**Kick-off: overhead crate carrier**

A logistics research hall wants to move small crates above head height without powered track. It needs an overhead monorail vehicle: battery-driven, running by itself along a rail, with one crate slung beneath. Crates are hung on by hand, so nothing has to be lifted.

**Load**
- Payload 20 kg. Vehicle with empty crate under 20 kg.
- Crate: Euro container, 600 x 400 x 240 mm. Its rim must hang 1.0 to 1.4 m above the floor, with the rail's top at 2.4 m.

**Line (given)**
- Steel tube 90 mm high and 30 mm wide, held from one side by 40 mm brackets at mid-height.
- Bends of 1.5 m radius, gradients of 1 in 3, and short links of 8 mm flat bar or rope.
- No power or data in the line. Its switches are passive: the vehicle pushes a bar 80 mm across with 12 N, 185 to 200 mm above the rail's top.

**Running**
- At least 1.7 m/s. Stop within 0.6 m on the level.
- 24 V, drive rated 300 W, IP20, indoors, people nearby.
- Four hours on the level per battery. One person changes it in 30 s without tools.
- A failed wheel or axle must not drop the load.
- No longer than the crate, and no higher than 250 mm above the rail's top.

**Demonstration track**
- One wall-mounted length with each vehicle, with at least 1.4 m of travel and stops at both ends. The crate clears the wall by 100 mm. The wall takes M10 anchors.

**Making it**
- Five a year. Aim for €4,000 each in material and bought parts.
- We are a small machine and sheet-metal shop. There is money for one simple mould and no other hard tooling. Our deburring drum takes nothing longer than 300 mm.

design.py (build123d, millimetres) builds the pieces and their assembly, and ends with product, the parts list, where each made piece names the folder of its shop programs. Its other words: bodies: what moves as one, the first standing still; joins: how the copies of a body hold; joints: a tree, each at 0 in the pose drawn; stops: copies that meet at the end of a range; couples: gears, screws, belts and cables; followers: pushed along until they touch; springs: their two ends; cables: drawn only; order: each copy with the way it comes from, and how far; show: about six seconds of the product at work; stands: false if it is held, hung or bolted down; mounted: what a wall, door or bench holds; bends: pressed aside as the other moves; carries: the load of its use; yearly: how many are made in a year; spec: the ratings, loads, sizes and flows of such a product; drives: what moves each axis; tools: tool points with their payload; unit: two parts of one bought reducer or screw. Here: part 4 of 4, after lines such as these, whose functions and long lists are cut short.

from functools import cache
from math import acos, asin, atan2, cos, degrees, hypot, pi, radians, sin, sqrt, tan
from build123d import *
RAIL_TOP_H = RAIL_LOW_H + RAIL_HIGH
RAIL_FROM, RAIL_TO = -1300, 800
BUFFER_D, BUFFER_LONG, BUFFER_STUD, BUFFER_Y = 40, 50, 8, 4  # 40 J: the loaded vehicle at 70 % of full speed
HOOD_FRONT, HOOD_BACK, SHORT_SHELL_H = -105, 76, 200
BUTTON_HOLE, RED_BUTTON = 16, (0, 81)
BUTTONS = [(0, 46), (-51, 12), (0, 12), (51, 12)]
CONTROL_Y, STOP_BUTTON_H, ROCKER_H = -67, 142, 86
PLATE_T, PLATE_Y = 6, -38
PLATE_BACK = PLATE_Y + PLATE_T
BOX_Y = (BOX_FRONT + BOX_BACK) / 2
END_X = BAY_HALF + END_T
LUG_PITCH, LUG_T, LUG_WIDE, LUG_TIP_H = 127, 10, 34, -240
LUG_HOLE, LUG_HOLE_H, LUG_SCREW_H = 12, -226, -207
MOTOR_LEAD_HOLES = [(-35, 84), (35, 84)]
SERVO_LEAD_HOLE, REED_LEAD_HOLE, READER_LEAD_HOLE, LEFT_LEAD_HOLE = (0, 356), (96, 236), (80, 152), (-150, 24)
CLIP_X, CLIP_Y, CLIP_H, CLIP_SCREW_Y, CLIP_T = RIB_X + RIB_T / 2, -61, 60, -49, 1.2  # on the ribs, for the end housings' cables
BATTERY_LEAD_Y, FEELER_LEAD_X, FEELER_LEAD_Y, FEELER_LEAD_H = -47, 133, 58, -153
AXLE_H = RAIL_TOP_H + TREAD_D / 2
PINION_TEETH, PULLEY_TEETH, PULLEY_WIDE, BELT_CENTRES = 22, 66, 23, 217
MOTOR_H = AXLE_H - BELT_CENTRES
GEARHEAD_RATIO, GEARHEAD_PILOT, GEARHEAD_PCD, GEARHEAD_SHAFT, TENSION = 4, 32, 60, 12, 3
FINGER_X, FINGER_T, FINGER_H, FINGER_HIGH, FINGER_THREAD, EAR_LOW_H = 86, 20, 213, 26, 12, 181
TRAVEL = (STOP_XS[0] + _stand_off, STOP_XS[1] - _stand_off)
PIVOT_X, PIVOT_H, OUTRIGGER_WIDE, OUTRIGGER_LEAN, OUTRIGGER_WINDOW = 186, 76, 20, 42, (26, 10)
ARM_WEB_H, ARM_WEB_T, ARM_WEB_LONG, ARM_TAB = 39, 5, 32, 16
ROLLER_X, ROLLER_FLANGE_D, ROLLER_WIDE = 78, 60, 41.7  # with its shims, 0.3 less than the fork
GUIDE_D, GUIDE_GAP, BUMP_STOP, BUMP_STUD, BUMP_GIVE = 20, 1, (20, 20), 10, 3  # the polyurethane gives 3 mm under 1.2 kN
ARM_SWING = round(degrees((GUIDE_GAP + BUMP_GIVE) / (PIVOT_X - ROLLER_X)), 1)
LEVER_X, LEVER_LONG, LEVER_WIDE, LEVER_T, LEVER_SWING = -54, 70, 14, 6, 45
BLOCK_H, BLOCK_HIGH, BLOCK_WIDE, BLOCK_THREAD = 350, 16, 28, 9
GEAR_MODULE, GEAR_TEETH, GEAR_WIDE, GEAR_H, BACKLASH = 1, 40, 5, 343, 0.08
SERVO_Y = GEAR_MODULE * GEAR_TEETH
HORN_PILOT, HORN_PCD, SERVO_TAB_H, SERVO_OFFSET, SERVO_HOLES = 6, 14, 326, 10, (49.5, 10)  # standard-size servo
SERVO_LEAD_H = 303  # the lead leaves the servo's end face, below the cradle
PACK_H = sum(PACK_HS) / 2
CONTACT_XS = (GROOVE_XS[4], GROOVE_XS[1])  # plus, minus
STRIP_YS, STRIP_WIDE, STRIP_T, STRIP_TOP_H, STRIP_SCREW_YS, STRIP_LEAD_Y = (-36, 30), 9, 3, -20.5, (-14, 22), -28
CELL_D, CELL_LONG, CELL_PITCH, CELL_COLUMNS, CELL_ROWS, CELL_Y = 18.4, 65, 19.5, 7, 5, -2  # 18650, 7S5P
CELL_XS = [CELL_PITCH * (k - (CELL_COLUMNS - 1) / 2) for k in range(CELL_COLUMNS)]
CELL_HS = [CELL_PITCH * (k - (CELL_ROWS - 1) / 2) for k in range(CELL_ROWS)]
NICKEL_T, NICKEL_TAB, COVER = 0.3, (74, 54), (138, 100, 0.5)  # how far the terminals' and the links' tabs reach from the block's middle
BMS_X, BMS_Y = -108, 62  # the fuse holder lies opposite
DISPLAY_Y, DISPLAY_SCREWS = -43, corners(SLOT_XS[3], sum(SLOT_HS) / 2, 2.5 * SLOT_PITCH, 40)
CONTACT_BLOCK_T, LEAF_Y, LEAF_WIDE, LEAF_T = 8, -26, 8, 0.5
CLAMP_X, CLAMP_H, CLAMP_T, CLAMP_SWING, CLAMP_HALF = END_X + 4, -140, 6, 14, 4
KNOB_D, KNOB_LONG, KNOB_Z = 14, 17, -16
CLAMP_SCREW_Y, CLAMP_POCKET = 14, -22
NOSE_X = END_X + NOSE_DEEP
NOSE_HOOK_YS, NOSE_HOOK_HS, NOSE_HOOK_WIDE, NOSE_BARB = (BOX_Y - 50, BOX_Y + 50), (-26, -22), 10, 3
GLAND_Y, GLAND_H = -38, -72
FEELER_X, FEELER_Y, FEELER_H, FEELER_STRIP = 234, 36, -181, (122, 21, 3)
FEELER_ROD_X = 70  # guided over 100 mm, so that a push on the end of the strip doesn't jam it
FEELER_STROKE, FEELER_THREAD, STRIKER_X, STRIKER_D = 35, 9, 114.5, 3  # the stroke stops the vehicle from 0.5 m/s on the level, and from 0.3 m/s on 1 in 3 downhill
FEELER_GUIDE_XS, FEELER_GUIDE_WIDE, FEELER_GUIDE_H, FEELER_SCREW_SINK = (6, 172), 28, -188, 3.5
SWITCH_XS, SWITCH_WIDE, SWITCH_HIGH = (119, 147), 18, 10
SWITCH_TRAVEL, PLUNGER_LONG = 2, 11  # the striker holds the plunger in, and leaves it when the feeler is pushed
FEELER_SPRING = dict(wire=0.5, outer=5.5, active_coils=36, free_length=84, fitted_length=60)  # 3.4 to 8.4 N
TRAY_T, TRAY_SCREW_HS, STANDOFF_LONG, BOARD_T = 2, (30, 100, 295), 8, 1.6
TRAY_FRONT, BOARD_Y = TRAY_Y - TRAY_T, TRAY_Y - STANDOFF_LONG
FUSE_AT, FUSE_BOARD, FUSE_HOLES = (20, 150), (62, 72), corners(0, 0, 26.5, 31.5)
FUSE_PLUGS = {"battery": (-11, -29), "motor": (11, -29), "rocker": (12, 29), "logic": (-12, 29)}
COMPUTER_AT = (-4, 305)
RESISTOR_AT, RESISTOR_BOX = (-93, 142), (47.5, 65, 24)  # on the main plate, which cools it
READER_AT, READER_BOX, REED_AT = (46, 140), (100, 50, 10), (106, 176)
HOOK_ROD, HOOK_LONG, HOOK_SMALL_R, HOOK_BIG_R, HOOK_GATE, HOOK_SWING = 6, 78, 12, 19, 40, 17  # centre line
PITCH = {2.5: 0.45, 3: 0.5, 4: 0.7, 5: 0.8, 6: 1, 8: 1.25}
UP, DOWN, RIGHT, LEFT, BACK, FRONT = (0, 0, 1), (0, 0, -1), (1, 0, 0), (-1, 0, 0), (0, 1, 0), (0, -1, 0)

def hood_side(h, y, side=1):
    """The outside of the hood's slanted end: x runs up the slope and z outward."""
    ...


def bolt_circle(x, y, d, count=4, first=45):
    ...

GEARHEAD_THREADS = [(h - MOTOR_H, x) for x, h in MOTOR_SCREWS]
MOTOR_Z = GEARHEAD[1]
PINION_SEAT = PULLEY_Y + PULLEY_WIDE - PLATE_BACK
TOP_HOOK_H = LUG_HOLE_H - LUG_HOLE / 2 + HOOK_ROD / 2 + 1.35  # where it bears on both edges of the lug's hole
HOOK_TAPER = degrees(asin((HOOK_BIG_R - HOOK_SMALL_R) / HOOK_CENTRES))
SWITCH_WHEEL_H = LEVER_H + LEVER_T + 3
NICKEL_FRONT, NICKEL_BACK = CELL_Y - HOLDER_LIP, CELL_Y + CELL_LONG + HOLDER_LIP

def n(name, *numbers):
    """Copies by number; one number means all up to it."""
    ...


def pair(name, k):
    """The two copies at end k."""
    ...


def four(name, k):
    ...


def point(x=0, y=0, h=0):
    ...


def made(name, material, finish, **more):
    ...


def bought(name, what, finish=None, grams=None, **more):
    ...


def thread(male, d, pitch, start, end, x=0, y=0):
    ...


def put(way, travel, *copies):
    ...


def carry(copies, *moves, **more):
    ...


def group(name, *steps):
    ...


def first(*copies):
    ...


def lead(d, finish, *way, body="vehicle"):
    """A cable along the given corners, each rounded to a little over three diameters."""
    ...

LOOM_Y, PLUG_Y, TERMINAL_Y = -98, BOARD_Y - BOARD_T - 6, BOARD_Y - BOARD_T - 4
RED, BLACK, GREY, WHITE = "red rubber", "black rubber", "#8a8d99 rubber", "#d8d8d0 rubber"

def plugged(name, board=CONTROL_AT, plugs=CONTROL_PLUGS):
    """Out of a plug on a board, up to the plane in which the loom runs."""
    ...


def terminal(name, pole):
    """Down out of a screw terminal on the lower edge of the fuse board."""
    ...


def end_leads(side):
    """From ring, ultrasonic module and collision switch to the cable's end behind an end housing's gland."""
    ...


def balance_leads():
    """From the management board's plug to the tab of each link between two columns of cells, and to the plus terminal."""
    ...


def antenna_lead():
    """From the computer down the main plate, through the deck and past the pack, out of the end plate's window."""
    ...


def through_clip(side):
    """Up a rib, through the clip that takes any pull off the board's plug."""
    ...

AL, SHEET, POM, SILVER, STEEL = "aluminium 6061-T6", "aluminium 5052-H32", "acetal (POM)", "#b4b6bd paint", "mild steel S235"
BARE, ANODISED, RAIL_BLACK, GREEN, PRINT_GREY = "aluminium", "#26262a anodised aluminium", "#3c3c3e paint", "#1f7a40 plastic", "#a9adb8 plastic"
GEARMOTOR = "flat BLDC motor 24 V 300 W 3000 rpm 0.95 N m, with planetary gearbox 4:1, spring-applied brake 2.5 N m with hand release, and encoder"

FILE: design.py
SERVO, COLLISION = "metal-geared servo 5 V, 2.8 N m, with disc horn", "plunger limit switch 250 V 5 A, shut while pressed in 1 mm, 1 N, 3 mm travel"
MUSHROOM, CARABINER = "emergency stop button 22 mm with normally closed contact block 24 V 6 A", "aluminium snap carabiner 85 mm, 1.5 kN"
STRAP = "polyester lashing strap 25 mm, 2.5 kN"
SLIM_WATER, TALL_WATER = "sealed PET bottle of water, 1.25 l", "sealed PET bottle of water, 1.5 l"
ENDS = ((1, 1, "right", RIGHT, LEFT), (2, -1, "left", LEFT, RIGHT))

# Screws in metal threads are set with medium thread lock.
SCREWS = {"Stop bolt": "ISO4762 M6x20", "Stop nut": "ISO7040 M6", "Lug screw": "ISO4762 M6x10", "Near housing screw": "ISO7380 M4x16", "Far housing screw": "ISO7380 M4x14", "Shaft screw": "ISO7380 M6x12", "Post screw": "ISO4762 M5x16",
          "Motor washer": "ISO7089 M5", "Motor screw": "ISO7380 M5x16", "Pinion screw": "ISO7380 M4x10", "Finger screw": "ISO4762 M5x16", "Outrigger screw": "ISO7380 M6x16", "Arm screw": "ISO7380 M5x10",
          "Arm washer": "ISO7089 M5", "Heel screw": "ISO4762 M6x60", "Foot pin": "ISO2338 4x12", "Pack guide screw": "ISO4762 M4x10", "Resistor screw": "ISO4762 M4x10",
          "Guide screw": "ISO7380 M4x16", "Block screw": "ISO4762 M4x12", "Lever screw": "ISO7380 M3x8", "Switch wheel screw": "ISO4762 M5x14", "Cradle screw": "ISO7380 M4x30",
          "Servo screw": "TAPPING 2.9x9.5", "Gear screw": "ISO4762 M3x8", "Case insert": "INSERT M4x8", "Lid screw": "ISO7380 M4x12", "Lid insert": "INSERT M4x6", "Holder screw": "ISO4762 M4x70",
          "Pack screw": "TAPPING 2.9x9.5", "Display screw": "TAPPING 2.9x9.5", "Strip insert": "INSERT M3x6", "Strip screw": "ISO10642 M3x8", "Contact block screw": "ISO4762 M4x10", "Leaf insert": "INSERT M4x6",
          "Leaf screw": "ISO7380 M4x6", "Slide insert": "INSERT M4x8", "Slide screw": "ISO7380 M4x16", "Clamp block screw": "ISO4762 M3x10", "Button screw": "ISO7380 M3x16",
          "End screw": "ISO7380 M4x10", "Sonar screw": "TAPPING 2.9x9.5", "Feeler guide screw": "ISO4762 M3x20", "Clip screw": "ISO7380 M4x10", "Switch screw": "TAPPING 2.9x16",
          "Tray screw": "ISO7380 M4x10", "Guard screw": "ISO7380 M4x10", "Board standoff": "STANDOFF M3x8", "Board screw": "ISO4762 M3x8", "Computer standoff": "STANDOFF M2.5x8", "Computer screw": "ISO4762 M2.5x6", "Tray nut": "CLINCH M4",
          "Unit screw": "ISO4762 M4x6", "Reader screw": "ISO4762 M3x8", "Reed screw": "ISO4762 M3x8", "Hood screw": "ISO7380 M5x10", "Wheel bearing outer": "BEARING 6004", "Wheel bearing inner": "BEARING 6004",
          "Switch bearing outer": "BEARING 625", "Switch bearing inner": "BEARING 625"}

PIECES = [
    *[made(name, STEEL, RAIL_BLACK) for name in ("Rail", "Hanger", "Wall plate", "End stop", "Buffer plate", "Trip plate")],
    *[made(name, SHEET, BARE) for name in ("Bay", "Bay wall", "Arm", "Mirrored arm", "Arm web", "Tray", "Belt guard", "Bearing cap")], made("Feeler strip", "aluminium 7075-T6", BARE),
    *[made(name, AL, BARE) for name in ("End plate", "Deck", "Main plate", "Rib", "Load bar", "Lug", "Screw lug", "Bearing housing", "Floating housing", "Post", "Outrigger", "Lever block", "Lever", "Clamp", "Clamp button")],
    made("Long shell", SHEET, SILVER), made("Short shell", SHEET, SILVER), made("Tyre", "rubber NR", "black rubber"), *[made(name, AL, ANODISED) for name in ("Wheel", "Finger", "Cheek")],
    *[made(name, "steel C45", "blackened steel") for name in ("Wheel shaft", "Lever shaft", "Shaft spacer")],
    *[made(name, "stainless steel 303", "stainless steel") for name in ("Arm pin", "Roller pin")], made("Feeler rod", "alloy steel 42CrMo4", "zinc steel"),
    *[made(name, POM, "white plastic") for name in ("Roller", "Bush", "Spring guide", "Switch wheel")],
    *[made(name, "spring steel", "steel") for name in ("Arm spring", "Clamp spring", "Feeler spring")],
    made("Servo gear", "brass C360", "brass"), made("Contact strip", "brass C360", "silver"), made("Contact leaf", "phosphor bronze", "silver", flexible=True),
    made("Battery case", "PETG", GREEN), made("Battery lid", "PETG", GREEN),
    *[made(name, "PETG", "black plastic") for name in ("Servo cradle", "Contact block", "Feeler guide")],
    *[made(name, "PA12", PRINT_GREY) for name in ("End housing", "Sonar holder", "Clamp block", "Cell holder", "Slide strip", "Pack guide")],
    made("Control board", "FR4", "green plastic"), made("Fuse board", "FR4", "green plastic"),
    *[bought(name, what, "stainless steel" if what.startswith("ISO7380") else None) for name, what in SCREWS.items()],
    bought("Feeler screw", "ISO7380 M3x10", "zinc steel"),  # class 10.9
    bought("Lever stop pin", "hardened dowel ISO 8734 6 x 24", "steel", 5.3), bought("Striker", "hardened dowel ISO 8734 3 x 18", "steel", 1),
    bought("Clamp pin", "knurled pin 4 x 20, knurl 6 long at one end", "steel", 2),
    bought("Buffer", "cellular polyurethane crane buffer 40 x 50, 40 J at 2.7 kN, with stud M8 x 8", BLACK, 50, material="rubber", threads=[thread(True, 8, PITCH[8], 0, -BUFFER_STUD)]),
    bought("Bump stop", "polyurethane buffer 20 x 20, 90 Shore A, with stud M6 x 10", BLACK, 15, material="rubber", threads=[thread(True, 6, PITCH[6], 0, -BUMP_STUD)]),
    bought("Up-stop sleeve", "spacer sleeve 6.4x10x35", "zinc steel", 13), bought("Up-stop washer", "large washer ISO 7093 6.4x18x1.6", "zinc steel", 2.8),
    bought("Cable clip", "P-clip for a 4 mm cable", "black plastic", 0.6, material="PA6"),
    bought("Cell", "lithium-ion cell 18650, 3.6 V 3.5 Ah, in a steel can", "green plastic", 48, material="steel DC01"), bought("Main switch", "SWITCH rocker", "black plastic"),
    bought("Gearhead", GEARMOTOR, "steel", 480, threads=[thread(False, 5, 0.8, 0, 12, x, y) for x, y in GEARHEAD_THREADS]),
    bought("Planet carrier", GEARMOTOR, "steel", 240, threads=[thread(False, 4, 0.7, PINION_SEAT - PULLEY_WIDE + 0.5, PINION_SEAT - PULLEY_WIDE + 10.5)]),
    bought("Motor stator", GEARMOTOR, "black paint", 850), bought("Motor rotor", GEARMOTOR, "steel", 380), bought("Brake", GEARMOTOR, "zinc steel", 450), bought("Encoder", GEARMOTOR, "black plastic", 20),
    bought("Motor pulley", "timing pulley HTD 22-5M-20, flanged, bore 12 H7 with keyway", "steel", 140), bought("Wheel pulley", "timing pulley HTD 66-5M-20, bore 20 H7 with keyway", BARE, 480),
    bought("Belt", "high-power timing belt HTD 660-5M-9", "black rubber", 23, material="rubber CR"), bought("Pulley sleeve", "spacer ring 20x26x4", "steel", 7),
    bought("Wheel key", "parallel key DIN 6885 A 6x6x25", "steel", 7), bought("Pulley key", "parallel key DIN 6885 AB 6x6x22", "steel", 6),
    bought("Shaft washer", "large washer 6.4x25x2", "zinc steel", 7), bought("Post washer", "thick washer DIN 7349 5.3x15x2", "zinc steel", 2.4), bought("Pinion washer", "large washer 4.3x15x1.2", "zinc steel", 1.5),
    bought("Lever washer", "large washer 3.2x12x1", "zinc steel", 1), bought("Roller shim", "shim ring 8x12x1", "steel", 0.5),
    bought("Lever sleeve", "spacer sleeve 8x10x5", "steel", 1), bought("Lever spacer", "spacer sleeve 8x10x8.5", "steel", 1.8), bought("Wheel sleeve", "spacer sleeve 5.2x8x3", "steel", 0.7),
    bought("Roller bearing outer", "flanged ball bearing F608-2RS", "steel", 9), bought("Roller bearing inner", "flanged ball bearing F608-2RS", "steel", 4),
    bought("Lever bearing outer", "flanged ball bearing F688-2RS", "steel", 3), bought("Lever bearing inner", "flanged ball bearing F688-2RS", "steel", 1.5),
    bought("Servo", SERVO, "black plastic", 60), bought("Servo horn", SERVO, BARE, 6, threads=[thread(False, 3, 0.5, 0, -4.5, x, y) for x, y in bolt_circle(0, 0, HORN_PCD)]),
    bought("Nickel link", "dimpled nickel-plated cell connector 0.3 mm, 2 x 5 cells", "nickel", 7, material="steel DC01"),
    bought("Nickel terminal", "dimpled nickel-plated cell connector 0.3 mm, 1 x 5 cells", "nickel", 3, material="steel DC01"),
    bought("Link cover", "self-adhesive fish-paper insulator 138 x 100 x 0.5", "#1c3a2c plastic", 8, material="card"),
    bought("Management board", "battery management and protection board 7S 25 A with balancer and thermistor", "blue plastic", 45),
    bought("Pack fuse", "blade fuse holder with fuse 32 V 25 A", "black plastic", 20), bought("Charge display", "LED matrix charge indicator 24 V 1 W", "#35e6f0 plastic", 35),
    bought("Ultrasonic module", "ultrasonic sensor HC-SR04 5 V, with its plug", "#24302e plastic", 9), bought("Light ring", "RGB LED ring, 12 LEDs, 37 mm, 5 V 2 W", "white plastic", 4),
    bought("Gland", "GLAND M12", "#8a8d99 plastic"), bought("Gland nut", "nylon lock nut M12x1.5", "#8a8d99 plastic", 1, threads=[thread(False, 12, 1.5, 0, 5)]),
    bought("Collision switch", COLLISION, "#1b5fa8 plastic", 10), bought("Switch plunger", COLLISION, "black plastic", 0.5),
    bought("Computer", "single-board computer Raspberry Pi Compute Module 4 on a carrier 85 x 56, 5 V 7 W, with WLAN and U.FL antenna socket", "green plastic", 45),
    bought("Antenna", "self-adhesive WLAN dipole antenna 2.4 GHz, 40 x 9, with 700 mm coaxial lead and U.FL plug", "black plastic", 4),
    bought("Motor driver", "four-quadrant BLDC motor driver 24 V, 15 A rated, 30 A peak, with brake chopper set to 30.5 V and ready contact 2 A", "black paint", 170),
    bought("Braking resistor", "aluminium-housed braking resistor 2.2 ohm 100 W, with leads", BARE, 120), bought("Power relay", "power relay 24 V 40 A with mounting tab", "black plastic", 38),
    bought("Cable bush", "rubber grommet for a 9 mm hole", BLACK, 0.4, material="rubber EPDM"), bought("Motor cable bush", "rubber grommet for a 14 mm hole", BLACK, 0.6, material="rubber EPDM"),
    bought("Slit cable bush", "slit rubber grommet for a 20 mm hole", BLACK, 0.9, material="rubber EPDM"),
    bought("Tag reader", "UHF RFID reader, USB, 5 V 2 W", "black plastic", 70), bought("Reed sensor", "flange-mount reed sensor 10 W", "black plastic", 4),
    bought("Station tag", "UHF RFID on-metal tag, self-adhesive", "black plastic", 5), bought("Station magnet", "MAGNET 15x3"),
    bought("Long spacer", "hexagon spacer M5x65, male-female", "nickel", 26, threads=[thread(True, 5, 0.8, 0, -PLATE_T), thread(False, 5, 0.8, 65, 53)]),
    bought("Short spacer", "hexagon spacer M5x45, male-female", "nickel", 18, threads=[thread(True, 5, 0.8, 0, -PLATE_T), thread(False, 5, 0.8, 45, 33)]),
    bought("Red button", "push button 16 mm, red, 24 V 2 A", "red plastic", 10, threads=[thread(True, BUTTON_HOLE, 1, 0, -12)]),
    bought("Push button", "push button 16 mm, stainless, 24 V 2 A", "chrome", 14, threads=[thread(True, BUTTON_HOLE, 1, 0, -12)]),
    bought("Button nut", "panel nut M16x1", "nickel", 3, threads=[thread(False, BUTTON_HOLE, 1, 0, 3)]),
    bought("Stop button", MUSHROOM, "#d9432e plastic", 35, threads=[thread(True, 22, 1.5, 0, -9)]), bought("Stop contacts", MUSHROOM, "dark grey plastic", 25),
    bought("Stop button nut", "panel nut M22x1.5", "black plastic", 3, threads=[thread(False, 22, 1.5, 0, 5)]), bought("Legend plate", "emergency stop legend plate 33 x 57", "#e09a10 plastic", 2),
    *[bought(f"{name} carabiner", CARABINER, f"{colour} paint", 12) for name, colour in (("Blue", "#2f5fc4"), ("Teal", "#1690b4"), ("Pink", "#e0409a"), ("Purple", "#7a2a78"))],
    bought("Gate", CARABINER, "aluminium", 3),
    *[bought(name, STRAP, "#2458a8 fabric", 70, material="fabric") for name in ("Left strap", "Right strap")],
    bought("Crate", "vented Euro container 600 x 400 x 240", "#77777c plastic", 1800, material="PP"),
    bought("Slim bottle", SLIM_WATER, "clear", 1250, material="PET", prop=True), bought("Blue cap", SLIM_WATER, "#34449a plastic", 3, material="PP", prop=True),
    bought("Tall bottle", TALL_WATER, "clear", 1500, material="PET", prop=True), bought("Red cap", TALL_WATER, "#cf4650 plastic", 3, material="PP", prop=True),
]


OUT_OF_BAY = (0, -160, 0)  # screws go in by the pack's opening, and the driver through the floor


def stabiliser_steps(k, side):
    """Built aside, then set on its spring and its pins. The heel's screw goes in from above and carries the up-stop."""
    far, near = ((BACK, FRONT) if side > 0 else (FRONT, BACK))
    a, b = 2 * k - 1, 2 * k
    far_ends, near_ends = (4 * k - 3, 4 * k - 1), (4 * k - 2, 4 * k)
    return [group(f"roller {k}", first(f"Roller-{k}"), put(far, 20, f"Roller bearing outer-{a}", f"Roller bearing inner-{a}"), put(near, 20, f"Roller bearing outer-{b}", f"Roller bearing inner-{b}"),
                  put(far, 10, f"Roller shim-{a}"), put(near, 10, f"Roller shim-{b}")),
            group(f"outrigger {k}", first(f"Outrigger-{k}"), put(far, 20, f"Bush-{a}"), put(near, 20, f"Bush-{b}"), put(DOWN, 20, pair("Foot pin", k))),
            group(f"fork {k}", first(f"Arm web-{k}"), put(far, 10, f"Arm-{k}"), put(near, 10, f"Mirrored arm-{k}")),
            group(f"stabiliser {k}", first(f"@fork {k}"), put(DOWN, 20, f"Spring guide-{k}"), put(UP, 70, f"Guide screw-{k}"), put(UP, 70, f"@roller {k}"), put(DOWN, 100, f"@outrigger {k}"),
                  put(far, 60, f"Arm pin-{k}", f"Roller pin-{k}"), put(far, 10, n("Arm washer", *far_ends)), put(near, 10, n("Arm washer", *near_ends)), put(far, 20, n("Arm screw", *far_ends)), put(near, 20, n("Arm screw", *near_ends))),
            put(UP, 30, f"Bump stop-{k}"), put(UP, 30, f"Arm spring-{k}"), carry([f"@stabiliser {k}"], (0, 0, 25), (side * 140, 0, 0)),
            put(UP, 100, f"Up-stop sleeve-{k}"), put(UP, 65, f"Up-stop washer-{k}"), put(UP, 125, f"Heel screw-{k}"), carry([f"Outrigger screw-{k}"], (0, 0, -40), (-side * 30, 0, 0), OUT_OF_BAY)]


def end_steps(k, side, name, out, into):
    slides = [group(f"slide {j}", first(f"Slide strip-{j}"), put(out, 20, pair("Slide insert", j))) for j in (2 * k - 1, 2 * k)]
    return [*[step for slide in slides for step in (slide, put(into, 40, "@" + slide["group"]))], put(out, 30, four("Slide screw", k)),
            group(f"rocker {k}", first(f"Clamp-{k}"), put(out, 20, f"Clamp button-{k}"), put(into, 30, f"Button screw-{k}")),
            group(f"clamp {k}", first(f"Clamp block-{k}"), put(out, 30, f"Clamp spring-{k}"), put(out, 40, f"@rocker {k}"), put(BACK, 30, f"Clamp pin-{k}")),
            put(out, 40, f"@clamp {k}"), put(out, 20, pair("Clamp block screw", k)),
            group(f"feeler {k}", first(f"Feeler guide-{k}"), put(out, 170, f"Feeler spring-{k}"), put(out, 110, f"Feeler rod-{k}"), put(DOWN, 20, f"Striker-{k}"), put(out, 20, f"Feeler strip-{k}"), put(out, 20, f"Feeler screw-{k}")),
            put(DOWN, 40, f"@feeler {k}"), put(DOWN, 30, pair("Feeler guide screw", k)), put(DOWN, 20, f"Collision switch-{k}", f"Switch plunger-{k}"), put(DOWN, 30, pair("Switch screw", k)),
            group(f"sonar {k}", first(f"Sonar holder-{k}"), put(into, 30, f"Ultrasonic module-{k}")),
            group(f"housing {k}", first(f"End housing-{k}"), put(out, 30, f"@sonar {k}"), put(into, 30, pair("Sonar screw", k)), put(out, 20, f"Light ring-{k}"),
                  put(out, 30, f"Gland-{k}"), put(into, 20, f"Gland nut-{k}"), *([put(into, 30, "Antenna-1")] if side > 0 else [])),
            carry([f"@housing {k}"], (0, 0, NOSE_BARB + 0.5), (side * 40, 0, 0)), put(out, 20, pair("End screw", k))]


HOOD_OUT = tuple(hood_side(0, 0).z_dir)
HOOD_IN = tuple(-hood_side(0, 0).z_dir)
VEHICLE_STEPS = [
    group("frame", first("Bay-1"), put(UP, 30, "Bay wall-1"), put(RIGHT, 30, "End plate-1"), put(LEFT, 30, "End plate-2"), put(DOWN, 40, "Load bar-1"), put(DOWN, 40, n("Lug", 2), "Screw lug-1"), put(UP, 30, "Deck-1"),
          put(UP, 30, "Main plate-1"), put(FRONT, 40, n("Rib", 2))),
    first("@frame"), put(RIGHT, 20, "Lug screw-1"), put(FRONT, 20, n("Cable bush", 2), n("Motor cable bush", 2), n("Slit cable bush", 2)), put(UP, 20, n("Cable bush", 4, 5, 10)),
    put(DOWN, 20, n("Cable bush", 6, 7)), put(RIGHT, 20, "Cable bush-8"), put(LEFT, 20, "Cable bush-9"),
    put(BACK, 30, "Bearing housing-1"), put(BACK, 30, "Wheel bearing outer-1", "Wheel bearing inner-1"), put(BACK, 20, "Bearing cap-1"), put(BACK, 30, n("Near housing screw", 4)),
    put(BACK, 60, "Wheel shaft-1"), put(UP, 20, "Wheel key-1"), put(FRONT, 40, "Pulley sleeve-1"), put(UP, 20, "Pulley key-1"), put(FRONT, 40, "Wheel pulley-1"), put(FRONT, 20, "Shaft washer-1"), put(FRONT, 20, "Shaft screw-1"),
    put(BACK, 30, n("Finger", 2), "Tag reader-1", "Reed sensor-1"), put(FRONT, 30, n("Finger screw", 4)), put(BACK, 20, n("Reader screw", 2), n("Reed screw", 2)),
    put(FRONT, 30, "Braking resistor-1"), put(FRONT, 40, n("Resistor screw", 4)),
    group("wheel", first("Wheel-1"), {"put": ["Tyre-1"], "in_place": "poured"}),  # pressed on in a hot mould
    put(BACK, 70, "@wheel"), put(BACK, 30, "Shaft spacer-1"), put(BACK, 30, "Wheel bearing outer-2", "Wheel bearing inner-2"), put(BACK, 20, "Shaft washer-2"), put(BACK, 20, "Shaft screw-2"),
    group("lever block", first("Lever block-1"), put(UP, 20, "Lever bearing outer-2", "Lever bearing inner-2"), put(DOWN, 20, "Lever spacer-1"), put(DOWN, 20, "Lever bearing outer-1", "Lever bearing inner-1"),
          put(DOWN, 40, "Lever shaft-1"), put(UP, 30, n("Lever stop pin", 2)), put(UP, 20, "Lever sleeve-1")),
    put(UP, 40, "@lever block"), put(BACK, 20, n("Post", 3)), put(FRONT, 20, n("Post washer", 3)), put(FRONT, 30, n("Post screw", 3), n("Block screw", 2)),
    put(BACK, 30, "Cheek-1"), put(BACK, 20, n("Post washer", 4, 5, 6), "Cable bush-3"), put(BACK, 30, n("Post screw", 4, 5, 6), n("Block screw", 3, 4), n("Finger screw", 5, 6, 7, 8)),
    put(BACK, 30, "Floating housing-1"), put(BACK, 30, n("Far housing screw", 4)),
    put(BACK, 60, "Gearhead-1", "Planet carrier-1", "Motor stator-1", "Motor rotor-1", "Brake-1", "Encoder-1"), put(FRONT, 40, n("Motor washer", 4)), put(FRONT, 40, n("Motor screw", 4)),

    put(FRONT, 40, "Motor pulley-1"), put(FRONT, 20, "Pinion washer-1"), put(FRONT, 20, "Pinion screw-1"),
    {"put": n("Belt", 2), "in_place": "wound"},  # endless: they are slipped over the pulleys with the motor raised in its slots
    put(FRONT, 40, "Belt guard-1"), put(UP, 12, n("Guard screw", 2)),
    group("servo", first("Servo cradle-1"), put(FRONT, 40, "Servo-1", "Servo horn-1"), put(UP, 20, n("Servo screw", 4)), put(UP, 20, "Servo gear-1"), put(UP, 20, n("Gear screw", 4))),
    put(BACK, 40, "@servo"), put(BACK, 40, n("Cradle screw", 2)),
    *[step for k, side, *_ in ENDS for step in stabiliser_steps(k, side)],
    group("contacts", first("Contact block-1"), put(DOWN, 20, n("Leaf insert", 2)), put(DOWN, 20, n("Contact leaf", 2)), put(DOWN, 20, n("Leaf screw", 2))),
    put(DOWN, 40, "@contacts"), put(DOWN, 30, n("Contact block screw", 2)), put(DOWN, 40, "Pack guide-1"), put(DOWN, 30, n("Pack guide screw", 2)),
    *[step for end in ENDS for step in end_steps(*end)],
    group("tray", first("Tray-1"), put(BACK, 20, n("Board standoff", 12), n("Computer standoff", 4), n("Tray nut", 3)), put(FRONT, 20, n("Motor cable bush", 3, 4)),
          put(FRONT, 30, "Control board-1", "Fuse board-1", "Computer-1", "Motor driver-1", "Power relay-1"), put(FRONT, 30, n("Board screw", 12), n("Computer screw", 4), n("Unit screw", 3))),
    put(FRONT, 40, "@tray"), put(FRONT, 40, n("Tray screw", 6)),
    put(RIGHT, 20, "Cable clip-1"), put(LEFT, 20, "Cable clip-2"), put(RIGHT, 20, "Clip screw-1"), put(LEFT, 20, "Clip screw-2"), put(FRONT, 20, n("Long spacer", 4)), put(BACK, 20, n("Short spacer", 4)),
    group("long shell", first("Long shell-1"), put(FRONT, 30, "Red button-1", n("Push button", 4)), put(BACK, 30, n("Button nut", 5)), put(HOOD_OUT, 30, "Main switch-1", "Legend plate-1"),
          put(HOOD_OUT, 30, "Stop button-1"), put(HOOD_IN, 30, "Stop button nut-1"), put(HOOD_IN, 30, "Stop contacts-1")),
    put(FRONT, 90, "@long shell"), put(FRONT, 20, n("Hood screw", 4)), put(UP, 190, "Short shell-1"), put(BACK, 20, n("Hood screw", 5, 6, 7, 8)),
    group("switch wheel", first("Switch wheel-1"), put(UP, 20, "Switch bearing outer-1", "Switch bearing inner-1")),
    put(UP, 20, "Lever-1"), put(UP, 20, "Lever washer-1", "Wheel sleeve-1"), put(UP, 20, "Lever screw-1", "@switch wheel"), put(UP, 30, "Switch wheel screw-1"),
]
BATTERY_STEPS = [
    group("cells", first("Cell holder-1"), put(BACK, 40, n("Cell", 35)), put(BACK, 40, "Cell holder-2"), put(BACK, 10, n("Nickel link", 1, 3, 5), "Nickel terminal-2"), put(FRONT, 10, n("Nickel link", 2, 4, 6), "Nickel terminal-1"),
          put(FRONT, 10, "Link cover-1"), put(BACK, 10, "Link cover-2")),
    group("lid", first("Battery lid-1"), put(FRONT, 20, n("Lid insert", 4)), put(FRONT, 30, "Management board-1", "Pack fuse-1"), put(FRONT, 30, n("Pack screw", 6)), put(FRONT, 30, "@cells"), put(FRONT, 80, n("Holder screw", 4))),
    first("Battery case-1"), put(BACK, 20, n("Case insert", 4)), put(UP, 20, n("Strip insert", 4)), put(UP, 20, n("Contact strip", 2)), put(UP, 20, n("Strip screw", 4)),
    put(BACK, 130, "Charge display-1"), put(BACK, 130, n("Display screw", 4)), put(BACK, 90, "@lid"), put(BACK, 20, n("Lid screw", 4)),
]
BOTTLES = n("Slim bottle", 6) + n("Tall bottle", 6)
LOAD_STEPS = [
    *[carry([hook], (-side * 7, 0, 0), (0, 0, -40), turn={"at": point(side * LUG_PITCH, 0, TOP_HOOK_H - HOOK_SMALL_R), "axis": [0, side, 0], "angle": round(90 - HOOK_TAPER)})
      for side, hook in ((-1, "Blue carabiner-1"), (1, "Teal carabiner-1"))],
    carry(["Pink carabiner-1", "Purple carabiner-1"], Vector(0, 0, 26).rotate(Axis.X, -HOOK_SWING), (0, 60, 0)),
    put(FRONT, 30, n("Gate", 2)), put(RIGHT, 30, n("Gate", 3, 4)),  # each is riveted to its carabiner, and springs shut once that is hooked in
    {"put": ["Left strap-1", "Right strap-1"], "in_place": "tied"}, carry(["Crate-1"], (0, 0, 1), (700, 0, 0)), put(UP, 250, BOTTLES, n("Blue cap", 6), n("Red cap", 6)),
]


def copies_in(steps):
    return [copy for step in steps for copy in (copies_in(step["steps"]) if "group" in step else step["put"]) if copy[0] != "@"]


MOVING = {
    "wheel": ["Wheel shaft-1", "Wheel key-1", "Pulley key-1", "Wheel-1", "Tyre-1", "Wheel pulley-1", "Shaft spacer-1", "Pulley sleeve-1", *n("Shaft washer", 2), *n("Shaft screw", 2), *n("Wheel bearing inner", 2)],
    "pinion": ["Planet carrier-1", "Motor pulley-1", "Pinion washer-1", "Pinion screw-1"],
    "rotor": ["Motor rotor-1"],
    "lever": ["Lever shaft-1", "Lever spacer-1", "Lever sleeve-1", "Lever-1", "Lever washer-1", "Lever screw-1", "Wheel sleeve-1", "Switch bearing inner-1", "Switch wheel screw-1", *n("Lever bearing inner", 2)],
    "switch wheel": ["Switch wheel-1", "Switch bearing outer-1"],
    "servo gear": ["Servo horn-1", "Servo gear-1", *n("Gear screw", 4)],
    "battery": copies_in(BATTERY_STEPS),
    **{body: copies for k, side, name, *_ in ENDS for body, copies in {
        f"{name} arm": [*[f"{piece}-{k}" for piece in ("Arm", "Mirrored arm", "Arm web", "Arm pin", "Roller pin", "Spring guide", "Guide screw")],
                        *four("Arm washer", k), *four("Arm screw", k), *pair("Roller bearing inner", k), *pair("Roller shim", k)],
        f"{name} roller": [f"Roller-{k}", *pair("Roller bearing outer", k)],
        f"{name} clamp": [f"Clamp-{k}", f"Clamp button-{k}", f"Button screw-{k}"],
        f"{name} feeler": [f"Feeler rod-{k}", f"Striker-{k}", f"Feeler strip-{k}", f"Feeler screw-{k}"],
        f"{name} plunger": [f"Switch plunger-{k}"]}.items()},
}


def joint(name, kind, parent, place, axis, span=None, **more):
    return {"name": name, "type": kind, "on": parent, "moves": more.pop("moves", name), "at": place, "axis": list(axis), **({"range": list(span)} if span else {}), **more}


def joined(how, ones, others):
    return [[one, other, how] for one in ones for other in others]


def paired(how, ones, others):
    return [[one, other, how] for one, other in zip(ones, others)]


column = lambda k: n("Cell", *range(CELL_ROWS * k + 1, CELL_ROWS * (k + 1) + 1))

product = {
    "name": "Ultralight overhead monorail vehicle",
    "yearly": 5,
    "pieces": {name: piece for entry in PIECES for name, piece in entry.items()},
    "bodies": {"track": ["Rail-1"], "vehicle": [copy for copy in copies_in(VEHICLE_STEPS + LOAD_STEPS) if not any(copy in body for body in MOVING.values())], **MOVING},
    "joins": [
        # TIG fillet welds on frame, forks and track, spot welds on the cells
        *joined("weld", n("End plate", 2), ["Bay-1", "Bay wall-1", "Deck-1"]), *joined("weld", ["Deck-1"], ["Bay-1", "Bay wall-1", "Main plate-1"]), ["Bay wall-1", "Bay-1", "weld"],
        *joined("weld", n("Rib", 2), ["Main plate-1", "Deck-1"]), *paired("weld", n("Arm", 2) + n("Mirrored arm", 2), 2 * n("Arm web", 2)),
        *joined("weld", [*n("Lug", 2), "Screw lug-1"], ["Bay-1", "Load bar-1"]), ["Load bar-1", "Bay-1", "weld"],
        *joined("weld", ["Rail-1"], n("Hanger", 2)), *paired("weld", n("Hanger", 2), n("Wall plate", 2)),
        *paired("weld", n("Buffer plate", 2), n("End stop", 2)), *paired("weld", n("Trip plate", 2), n("End stop", 2)),
        *[weld for k in range(CELL_COLUMNS - 1) for weld in joined("weld", [f"Nickel link-{k + 1}"], column(k) + column(k + 1))],
        *joined("weld", ["Nickel terminal-1"], column(0)), *joined("weld", ["Nickel terminal-2"], column(CELL_COLUMNS - 1)),
        *joined("glue", ["Link cover-1"], n("Nickel link", 2, 4, 6)), *joined("glue", ["Link cover-2"], n("Nickel link", 1, 3, 5)),
        ["Station tag-1", "Rail-1", "glue"], ["Station magnet-1", "Rail-1", "magnet"], ["Tyre-1", "Wheel-1", "overmould"],
        *joined("press", n("Wheel bearing inner", 2), ["Wheel shaft-1"]), *joined("press", n("Lever bearing inner", 2), ["Lever shaft-1"]),
        *joined("press", [*n("Lever bearing outer", 2), *n("Lever stop pin", 2)], ["Lever block-1"]), ["Switch bearing outer-1", "Switch wheel-1", "press"],
        *[join for k, *_ in ENDS for join in joined("press", pair("Bush", k) + pair("Foot pin", k), [f"Outrigger-{k}"]) + joined("press", pair("Roller bearing outer", k), [f"Roller-{k}"])],
        *paired("press", n("Clamp pin", 2), n("Clamp block", 2)), *paired("press", n("Striker", 2), n("Feeler rod", 2)),
        # The knurled inserts are set hot, and standoffs and nuts clinch themselves into the tray
        *joined("press", [*n("Case insert", 4), *n("Strip insert", 4)], ["Battery case-1"]), *joined("press", n("Lid insert", 4), ["Battery lid-1"]), *joined("press", n("Leaf insert", 2), ["Contact block-1"]),
        *[join for k in range(1, 5) for join in joined("press", pair("Slide insert", k), [f"Slide strip-{k}"])],
        *joined("press", [*n("Board standoff", 12), *n("Computer standoff", 4), *n("Tray nut", 3)], ["Tray-1"]),
        # The grommets hold by their lips
        *joined("press", [*n("Cable bush", 2), *n("Motor cable bush", 2), *n("Slit cable bush", 2)], ["Main plate-1"]), *joined("press", n("Motor cable bush", 3, 4), ["Tray-1"]),
        *paired("press", n("Cable bush", *range(3, 11)), ["Cheek-1", "Deck-1", "Deck-1", "Bay-1", "Bay-1", *n("End plate", 2), "Deck-1"]),
        *paired("glue", n("Light ring", 2), n("End housing", 2)), ["Antenna-1", "End housing-1", "glue"], ["Main switch-1", "Long shell-1", "snap"],
        ["Teal carabiner-1", "Lug-1", "linked"], ["Blue carabiner-1", "Screw lug-1", "linked"],
        *joined("tie", ["Right strap-1"], ["Teal carabiner-1", "Purple carabiner-1"]), *joined("tie", ["Left strap-1"], ["Blue carabiner-1", "Pink carabiner-1"]),
        *joined("tie", ["Left strap-1", "Right strap-1"], ["Crate-1"]),
        *joined("rests", BOTTLES, ["Crate-1"]),
    ],
    "joints": [
        joint("travel", "slide", "track", point(0, 0, RAIL_TOP_H), RIGHT, TRAVEL, moves="vehicle"),
        joint("wheel", "hinge", "vehicle", point(0, 0, AXLE_H), BACK),
        joint("pinion", "hinge", "vehicle", point(0, PLATE_BACK, MOTOR_H), BACK),
        joint("rotor", "hinge", "vehicle", point(0, PLATE_BACK + MOTOR_Z, MOTOR_H), BACK),
        joint("lever", "hinge", "vehicle", point(LEVER_X, 0, BLOCK_H), UP, (-LEVER_SWING, LEVER_SWING)),
        joint("servo gear", "hinge", "vehicle", point(LEVER_X, SERVO_Y, GEAR_H), UP),
        joint("switch wheel", "hinge", "lever", point(LEVER_X - LEVER_LONG, 0, SWITCH_WHEEL_H), UP),
        joint("battery", "slide", "vehicle", point(0, BOX_Y, PACK_H), BACK, (-140, 140), comes_out=True, holds_by=["Clamp-1", "Battery case-1"], after={"right clamp": CLAMP_SWING, "left clamp": CLAMP_SWING}),
        *[each for k, side, name, out, into in ENDS for each in (
            joint(f"{name} arm", "hinge", "vehicle", point(side * PIVOT_X, 0, PIVOT_H), (0, -side, 0), (0, ARM_SWING)),  # where the rail's underside lies higher, it rises 5 mm to its up-stop
            joint(f"{name} roller", "hinge", f"{name} arm", point(side * ROLLER_X, 0, PIVOT_H), BACK),
            joint(f"{name} clamp", "hinge", "vehicle", point(side * CLAMP_X, BOX_Y, CLAMP_H), (0, side, 0), (0, CLAMP_SWING)),
            joint(f"{name} feeler", "slide", "vehicle", point(side * STRIKER_X, FEELER_Y, FEELER_H), into, (0, FEELER_STROKE)),
            joint(f"{name} plunger", "slide", "vehicle", point(side * SWITCH_XS[0], FEELER_Y, FEELER_GUIDE_H - SWITCH_HIGH / 2), into, (0, SWITCH_TRAVEL)))],
    ],
    "stops": [
        {"joint": "travel", "at": TRAVEL[0], "between": ["Finger-2", "Buffer-1"]}, {"joint": "travel", "at": TRAVEL[1], "between": ["Finger-1", "Buffer-2"]},
        {"joint": "lever", "at": -LEVER_SWING, "between": ["Lever-1", "Lever stop pin-1"]}, {"joint": "lever", "at": LEVER_SWING, "between": ["Lever-1", "Lever stop pin-2"]},
        *[{"joint": f"{name} {what}", "at": where, "between": between} for k, side, name, *_ in ENDS for what, where, between in (
            ("arm", 0, [f"Roller-{k}", "Rail-1"]), ("arm", ARM_SWING, [f"Spring guide-{k}", f"Bump stop-{k}"]),
            ("clamp", 0, [f"Clamp-{k}", f"End plate-{k}"]), ("clamp", CLAMP_SWING, [f"Clamp-{k}", f"Clamp block-{k}"]),
            ("feeler", 0, [f"Striker-{k}", f"Feeler guide-{k}"]), ("feeler", FEELER_STROKE, [f"Striker-{k}", f"Feeler guide-{k}"]))],
    ],
    "couples": [
        {"follows": "wheel", "drive": "travel", "friction": True, "between": ["Rail-1", "Tyre-1"]},
        *[{"follows": f"{name} roller", "drive": "travel", "friction": True, "between": ["Rail-1", f"Roller-{k}"]} for k, side, name, *_ in ENDS],
        *[{"follows": "pinion", "drive": "wheel", "between": ["Motor pulley-1", "Wheel pulley-1"], "belt": belt} for belt in n("Belt", 2)],
        {"follows": "rotor", "drive": "pinion", "ratio": GEARHEAD_RATIO, "between": ["Motor rotor-1", "Planet carrier-1"], "unit": True},
        {"follows": "servo gear", "drive": "lever", "ratio": -1, "between": ["Servo gear-1", "Lever shaft-1"]},
    ],
    "followers": [follower for k, side, name, *_ in ENDS for follower in (
        {"joint": f"{name} feeler", "between": [f"Feeler screw-{k}", f"Trip plate-{3 - k}"], "toward": -1},
        {"joint": f"{name} plunger", "between": [f"Switch plunger-{k}", f"Striker-{k}"], "toward": 1})],
    "bends": [*[[leaf, other] for k, leaf in enumerate(n("Contact leaf", 2), 1) for other in (f"Contact strip-{k}", *pair("Strip screw", k))],
              *[[f"Bump stop-{k}", f"Spring guide-{k}"] for k, *_ in ENDS]],
    "springs": [spring for k, side, name, *_ in ENDS for spring in (
        {"copy": f"Arm spring-{k}", "from": ["vehicle", point(side * ROLLER_X)], "to": [f"{name} arm", point(side * ROLLER_X, 0, ARM_WEB_H)]},
        {"copy": f"Clamp spring-{k}", "from": ["vehicle", point(side * (CLAMP_X + CLAMP_POCKET), BOX_Y, CLAMP_H + KNOB_Z)], "to": [f"{name} clamp", point(side * END_X, BOX_Y, CLAMP_H + KNOB_Z)]},
        {"copy": f"Feeler spring-{k}", "from": ["vehicle", point(side * (FEELER_ROD_X - FEELER_SPRING["fitted_length"]), FEELER_Y, FEELER_H)], "to": [f"{name} feeler", point(side * FEELER_ROD_X, FEELER_Y, FEELER_H)]})],
    # 0.95 N m x 12 x 0.96 = 11 N m at the wheel, or 146 N at the tread; twice that at the driver's peak current. 3,000 rpm give 1.96 m/s.
    # 40 kg on 20 degrees ask for 142 N, and the brake holds 400 N. The belts share 220 N at rated torque and 570 N under the brake.
    "drives": [{"joint": "travel", "by": ["Motor stator-1", "Motor rotor-1"], "rated": 146, "peak": 290, "speed": 1960, "brake": True},
               {"joint": "lever", "by": ["Servo-1", "Servo horn-1"], "rated": 1, "peak": 2.7, "speed": 400}],
    "tools": [{"on": "Lug-2", "at": point(0, 0, LUG_HOLE_H), "payload_kg": 20}],  # on the middle lug, or shared by the outer two
    # Supply rails
    #   Pack, 25.2 V (29.4 V when full), 17.5 Ah: cells, 25 A fuse in the plus lead, management board in the minus lead, strips, leaves, fuse board (2.5 mm2).
    #   Motor branch, 24 V, 15 A, 30 A for seconds: 20 A fuse, power relay, driver, motor (2.5 mm2).
    #   What the pack can't take downhill, the driver's chopper passes to the braking resistor: up to 420 W at 30.5 V, for 263 W on 20 degrees.
    #   Logic branch, 24 V, 3 A: 3 A fuse, main switch, control board.
    #   5 V, from the control board's converters: 2 A for computer and reader; 5 A for the servo; 2 A for microcontroller, rings and sensors.
    #   Stop chain, 24 V, 0.6 A: stop button, right and left collision switch, then relay coil and brake, each with its own transistor.
    #   The chain also enables the servo's converter, so an open chain leaves the switch lever without power.
    #   A relay on the direction line bridges the trailing collision switch, so that the vehicle can back off; nothing bridges the stop button.
    # Signals
    #   Hall sensors and encoder go to the driver; speed, direction and tacho pass between driver and control board, and the brake opens only through the driver's ready contact.
    #   Servo, reed sensor, buttons and each end housing (ring, ultrasonic module, collision switch) have a plug on the control board.
    #   The reader hangs on the computer's USB, and the computer on the control board's serial line.
    #   The hood shields radio, so the computer's WLAN runs by a coaxial lead to the antenna behind the plastic wall of the right end housing.
    "cables": [
        # pack
        lead(3.5, RED, (NICKEL_TAB[0] - 3, NICKEL_BACK + 2, PACK_H + 6), (88, NICKEL_BACK + 2, PACK_H + 6), (94, 52, -78), (-BMS_X - 7, 52, -75), body="battery"),
        lead(3.5, RED, (-BMS_X, BMS_Y - 14, -73), (-BMS_X, STRIP_LEAD_Y, -73), (CONTACT_XS[0], STRIP_LEAD_Y, -55), (CONTACT_XS[0], STRIP_LEAD_Y, STRIP_TOP_H - STRIP_T), body="battery"),
        lead(3.5, BLACK, (2 - NICKEL_TAB[0], NICKEL_FRONT - NICKEL_T, -80), (2 - NICKEL_TAB[0], -16, -80), (-98, -16, -75), (-98, BMS_Y - 7.6, -75), body="battery"),
        lead(3.5, BLACK, (-118, BMS_Y - 7.6, -66), (-118, STRIP_LEAD_Y, -66), (CONTACT_XS[1], STRIP_LEAD_Y, -50), (CONTACT_XS[1], STRIP_LEAD_Y, STRIP_TOP_H - STRIP_T), body="battery"),
        *balance_leads(),
        lead(1.2, GREY, (BMS_X + 9, BMS_Y - 8.6, PACK_H - 24), (BMS_X + 9, 30, PACK_H - 24), (CELL_XS[0] - CELL_D / 2, 30, PACK_H + CELL_HS[1]), body="battery"),  # thermistor
        lead(2, WHITE, (BMS_X - 6, BMS_Y - 8.6, PACK_H - 24), (BMS_X - 6, -22, PACK_H - 24), (-90, -22, PACK_H - 24), (-90, DISPLAY_Y + BOARD_T, PACK_H - 24), body="battery"),
        lead(2, BLACK, (BMS_X - 9, BMS_Y - 8.6, PACK_H - 24), (BMS_X - 9, -25, PACK_H - 24), (-98, -25, PACK_H - 24), (-98, DISPLAY_Y + BOARD_T, PACK_H - 24), body="battery"),
        # contacts to fuse board, relay, driver and motor
        lead(3.5, RED, (CONTACT_XS[0], LEAF_Y - 4, -16), (CONTACT_XS[0], BATTERY_LEAD_Y, -16), (CONTACT_XS[0], BATTERY_LEAD_Y, 30), (CONTACT_XS[0], -78, 55), (20, -78, 62), *terminal("battery", "PACK")[::-1]),
        lead(3.5, BLACK, (CONTACT_XS[1], LEAF_Y - 4, -16), (CONTACT_XS[1], BATTERY_LEAD_Y, -16), (CONTACT_XS[1], BATTERY_LEAD_Y, 18), (38, -52, 50), (38, -52, 86), (37, -83, 86), *terminal("battery", "GND")[::-1]),
        lead(3.5, RED, *terminal("motor", "MOTOR"), (61, -80, 104), (61, -80, 136)),
        lead(3.5, RED, (77, -90, 136), (77, -90, 108), (-40, -88, 105), (-40, -80, 120)),
        lead(3.5, BLACK, *terminal("motor", "GND"), (-52, -86, 97), (-52, -80, 120)),
        lead(6, BLACK, (-76, -80, 120), (-76, -90, 84), (MOTOR_LEAD_HOLES[0][0], -90, 84), (MOTOR_LEAD_HOLES[0][0], PLATE_BACK + MOTOR_Z + 7, 84)),
        lead(3.5, GREY, (11.5, 72, MOTOR_H + 16.5), (32.5, 72, 86), (32.5, LOOM_Y, 86), (-70, LOOM_Y, 124), (-70, -86, 124)),
        lead(3, BLACK, (24, 62, MOTOR_H + 25.5), (38, 62, 82), (38, LOOM_Y, 82), (-30, LOOM_Y, 150), *plugged("brake")[::-1]),
        *[lead(2.5, WHITE, (x, PLATE_Y - 12, RESISTOR_AT[1] - RESISTOR_BOX[1] / 2), (x, PLATE_Y - 12, 100), (to, -80, 100), (to, -80, 120)) for x, to in ((-99, -91), (-87, -85))],
        # logic
        lead(3, RED, *plugged("logic", FUSE_AT, FUSE_PLUGS), *plugged("supply")[::-1]),
        lead(3, BLACK, *plugged("rocker", FUSE_AT, FUSE_PLUGS), (50, LOOM_Y, 110), (95, LOOM_Y, 85), (110, CONTROL_Y, 75), (133.5, CONTROL_Y, 81.6)),
        lead(2.5, BLACK, (61, -90, 136), (61, -90, 122), (45, LOOM_Y, 122), (45, LOOM_Y, 190), *plugged("relay")[::-1]),
        lead(3, GREY, (-50, -86, 176), (-50, LOOM_Y, 176), *plugged("driver")[::-1]),
        lead(3, GREY, *plugged("computer"), (-14, LOOM_Y, 329.5), (-14, BOARD_Y - BOARD_T - 8.5, 329.5)),
        lead(3, RED, (100, CONTROL_Y - 15, 135), (100, LOOM_Y, 135), (90, LOOM_Y, 200), *plugged("stop")[::-1]),
        *[lead(2, WHITE, (x, HOOD_FRONT + 18, h), (x, -78, h), (x + 16, -78, h + 2), (x + 16, LOOM_Y, h + 16), *plugged("buttons")[::-1]) for x, h in (RED_BUTTON, *BUTTONS)],
        lead(3, BLACK, *[(x, y, SERVO_LEAD_H) for x, y in ((LEVER_X + SERVO_OFFSET - 24, SERVO_Y), (-80, SERVO_Y), (-80, 62), (0, 62))], (0, 62, 356), (0, -82, 356), (-45, LOOM_Y, 335), *plugged("servo")[::-1]),
        lead(3.5, BLACK, (READER_LEAD_HOLE[0], PLATE_BACK, READER_LEAD_HOLE[1]), (READER_LEAD_HOLE[0], -52, READER_LEAD_HOLE[1]), (72, -52, 215), (77, -52, 324), (77, -86, 324), (COMPUTER_AT[0] + 44.5, -86, 324)),
        lead(2.5, WHITE, (REED_AT[0] - 4, -29, REED_AT[1] + 11.5), (112, -27, 198), (112, -19, 219), (106, -8, 238), (96, -19, 236), (96, -76, 236), (88, LOOM_Y, 245), *plugged("reed")[::-1]),
        # end housings
        lead(4, GREY, (NOSE_X - 8, GLAND_Y, GLAND_H), (NOSE_X + 35, GLAND_Y, GLAND_H), (NOSE_X + 31, -68, GLAND_H), (178, -66, -48), (158, -68, -14), (150, -72, 22), *through_clip(1), (90, -86, 104), (90, LOOM_Y, 140), (74, LOOM_Y, 182), *plugged("right end")[::-1]),
        lead(4, GREY, (8 - NOSE_X, 2 * BOX_Y - GLAND_Y, GLAND_H), (-NOSE_X - 35, 2 * BOX_Y - GLAND_Y, GLAND_H), (-NOSE_X - 31, 58, 10), (-150, 50, 24), (-150, CLIP_Y, 24), *through_clip(-1), (-102, -80, 88), (-112, LOOM_Y, 110), (-90, LOOM_Y, 170), *plugged("left end")[::-1]),
        *end_leads(1), *end_leads(-1), antenna_lead(),
    ],
    "order": [group("track", first("Rail-1"), put(BACK, 30, n("Hanger", 2)), put(BACK, 30, n("Wall plate", 2))), first("@track"), put(FRONT, 20, "Station tag-1", "Station magnet-1"),
              group("vehicle", *VEHICLE_STEPS), put(RIGHT, RAIL_TO + 260, "@vehicle"),
              *[step for k in (1, 2) for step in (group(f"stop {k}", first(f"End stop-{k}"), put(BACK, 50, f"Buffer plate-{k}", f"Trip plate-{k}")), put(BACK, 60, f"@stop {k}"))],
              put(FRONT, 55, n("Stop bolt", 4)), put(BACK, 20, n("Stop nut", 4)), put(RIGHT, 20, "Buffer-1"), put(LEFT, 20, "Buffer-2"),
              group("battery", *BATTERY_STEPS), put(FRONT, 150, "@battery"),  # its ramps swing the clamps open on the way
              *LOAD_STEPS],
    "show": [{"move": {"travel": -500, "lever": LEVER_SWING}, "seconds": 1.3}, {"move": {"travel": 500, "lever": -LEVER_SWING}, "seconds": 2}, {"move": {"travel": 0, "lever": 0}, "seconds": 1.2},
             {"move": {"right clamp": CLAMP_SWING, "left clamp": CLAMP_SWING}, "seconds": 0.3}, {"move": {"battery": -90}, "seconds": 0.7}, {"move": {"battery": 0}, "seconds": 0.7},
             {"move": {"right clamp": 0, "left clamp": 0}, "seconds": 0.2}],
    "carries": [{"on": ["Lug-1", "Screw lug-1"], "newtons": 200}],
    "stands": False,
    "mounted": n("Wall plate", 2),
    "spec": {"grams": 28000, "volts": 24, "watts": 300, "ip": 20, "loads": [
        {"on": "Roller-1", "newtons": 1000, "way": list(DOWN)},  # an emergency stop on the steepest slope
        {"on": "Finger-1", "newtons": 2700, "way": list(LEFT), "at": point(FINGER_X + FINGER_T / 2, BUFFER_Y, FINGER_H)},  # the buffer, fully pressed
        {"on": "Finger-1", "newtons": 400, "way": list(UP), "at": point(FINGER_X, 0, FINGER_H - FINGER_HIGH / 2)}]},  # the loaded vehicle hangs on it
}
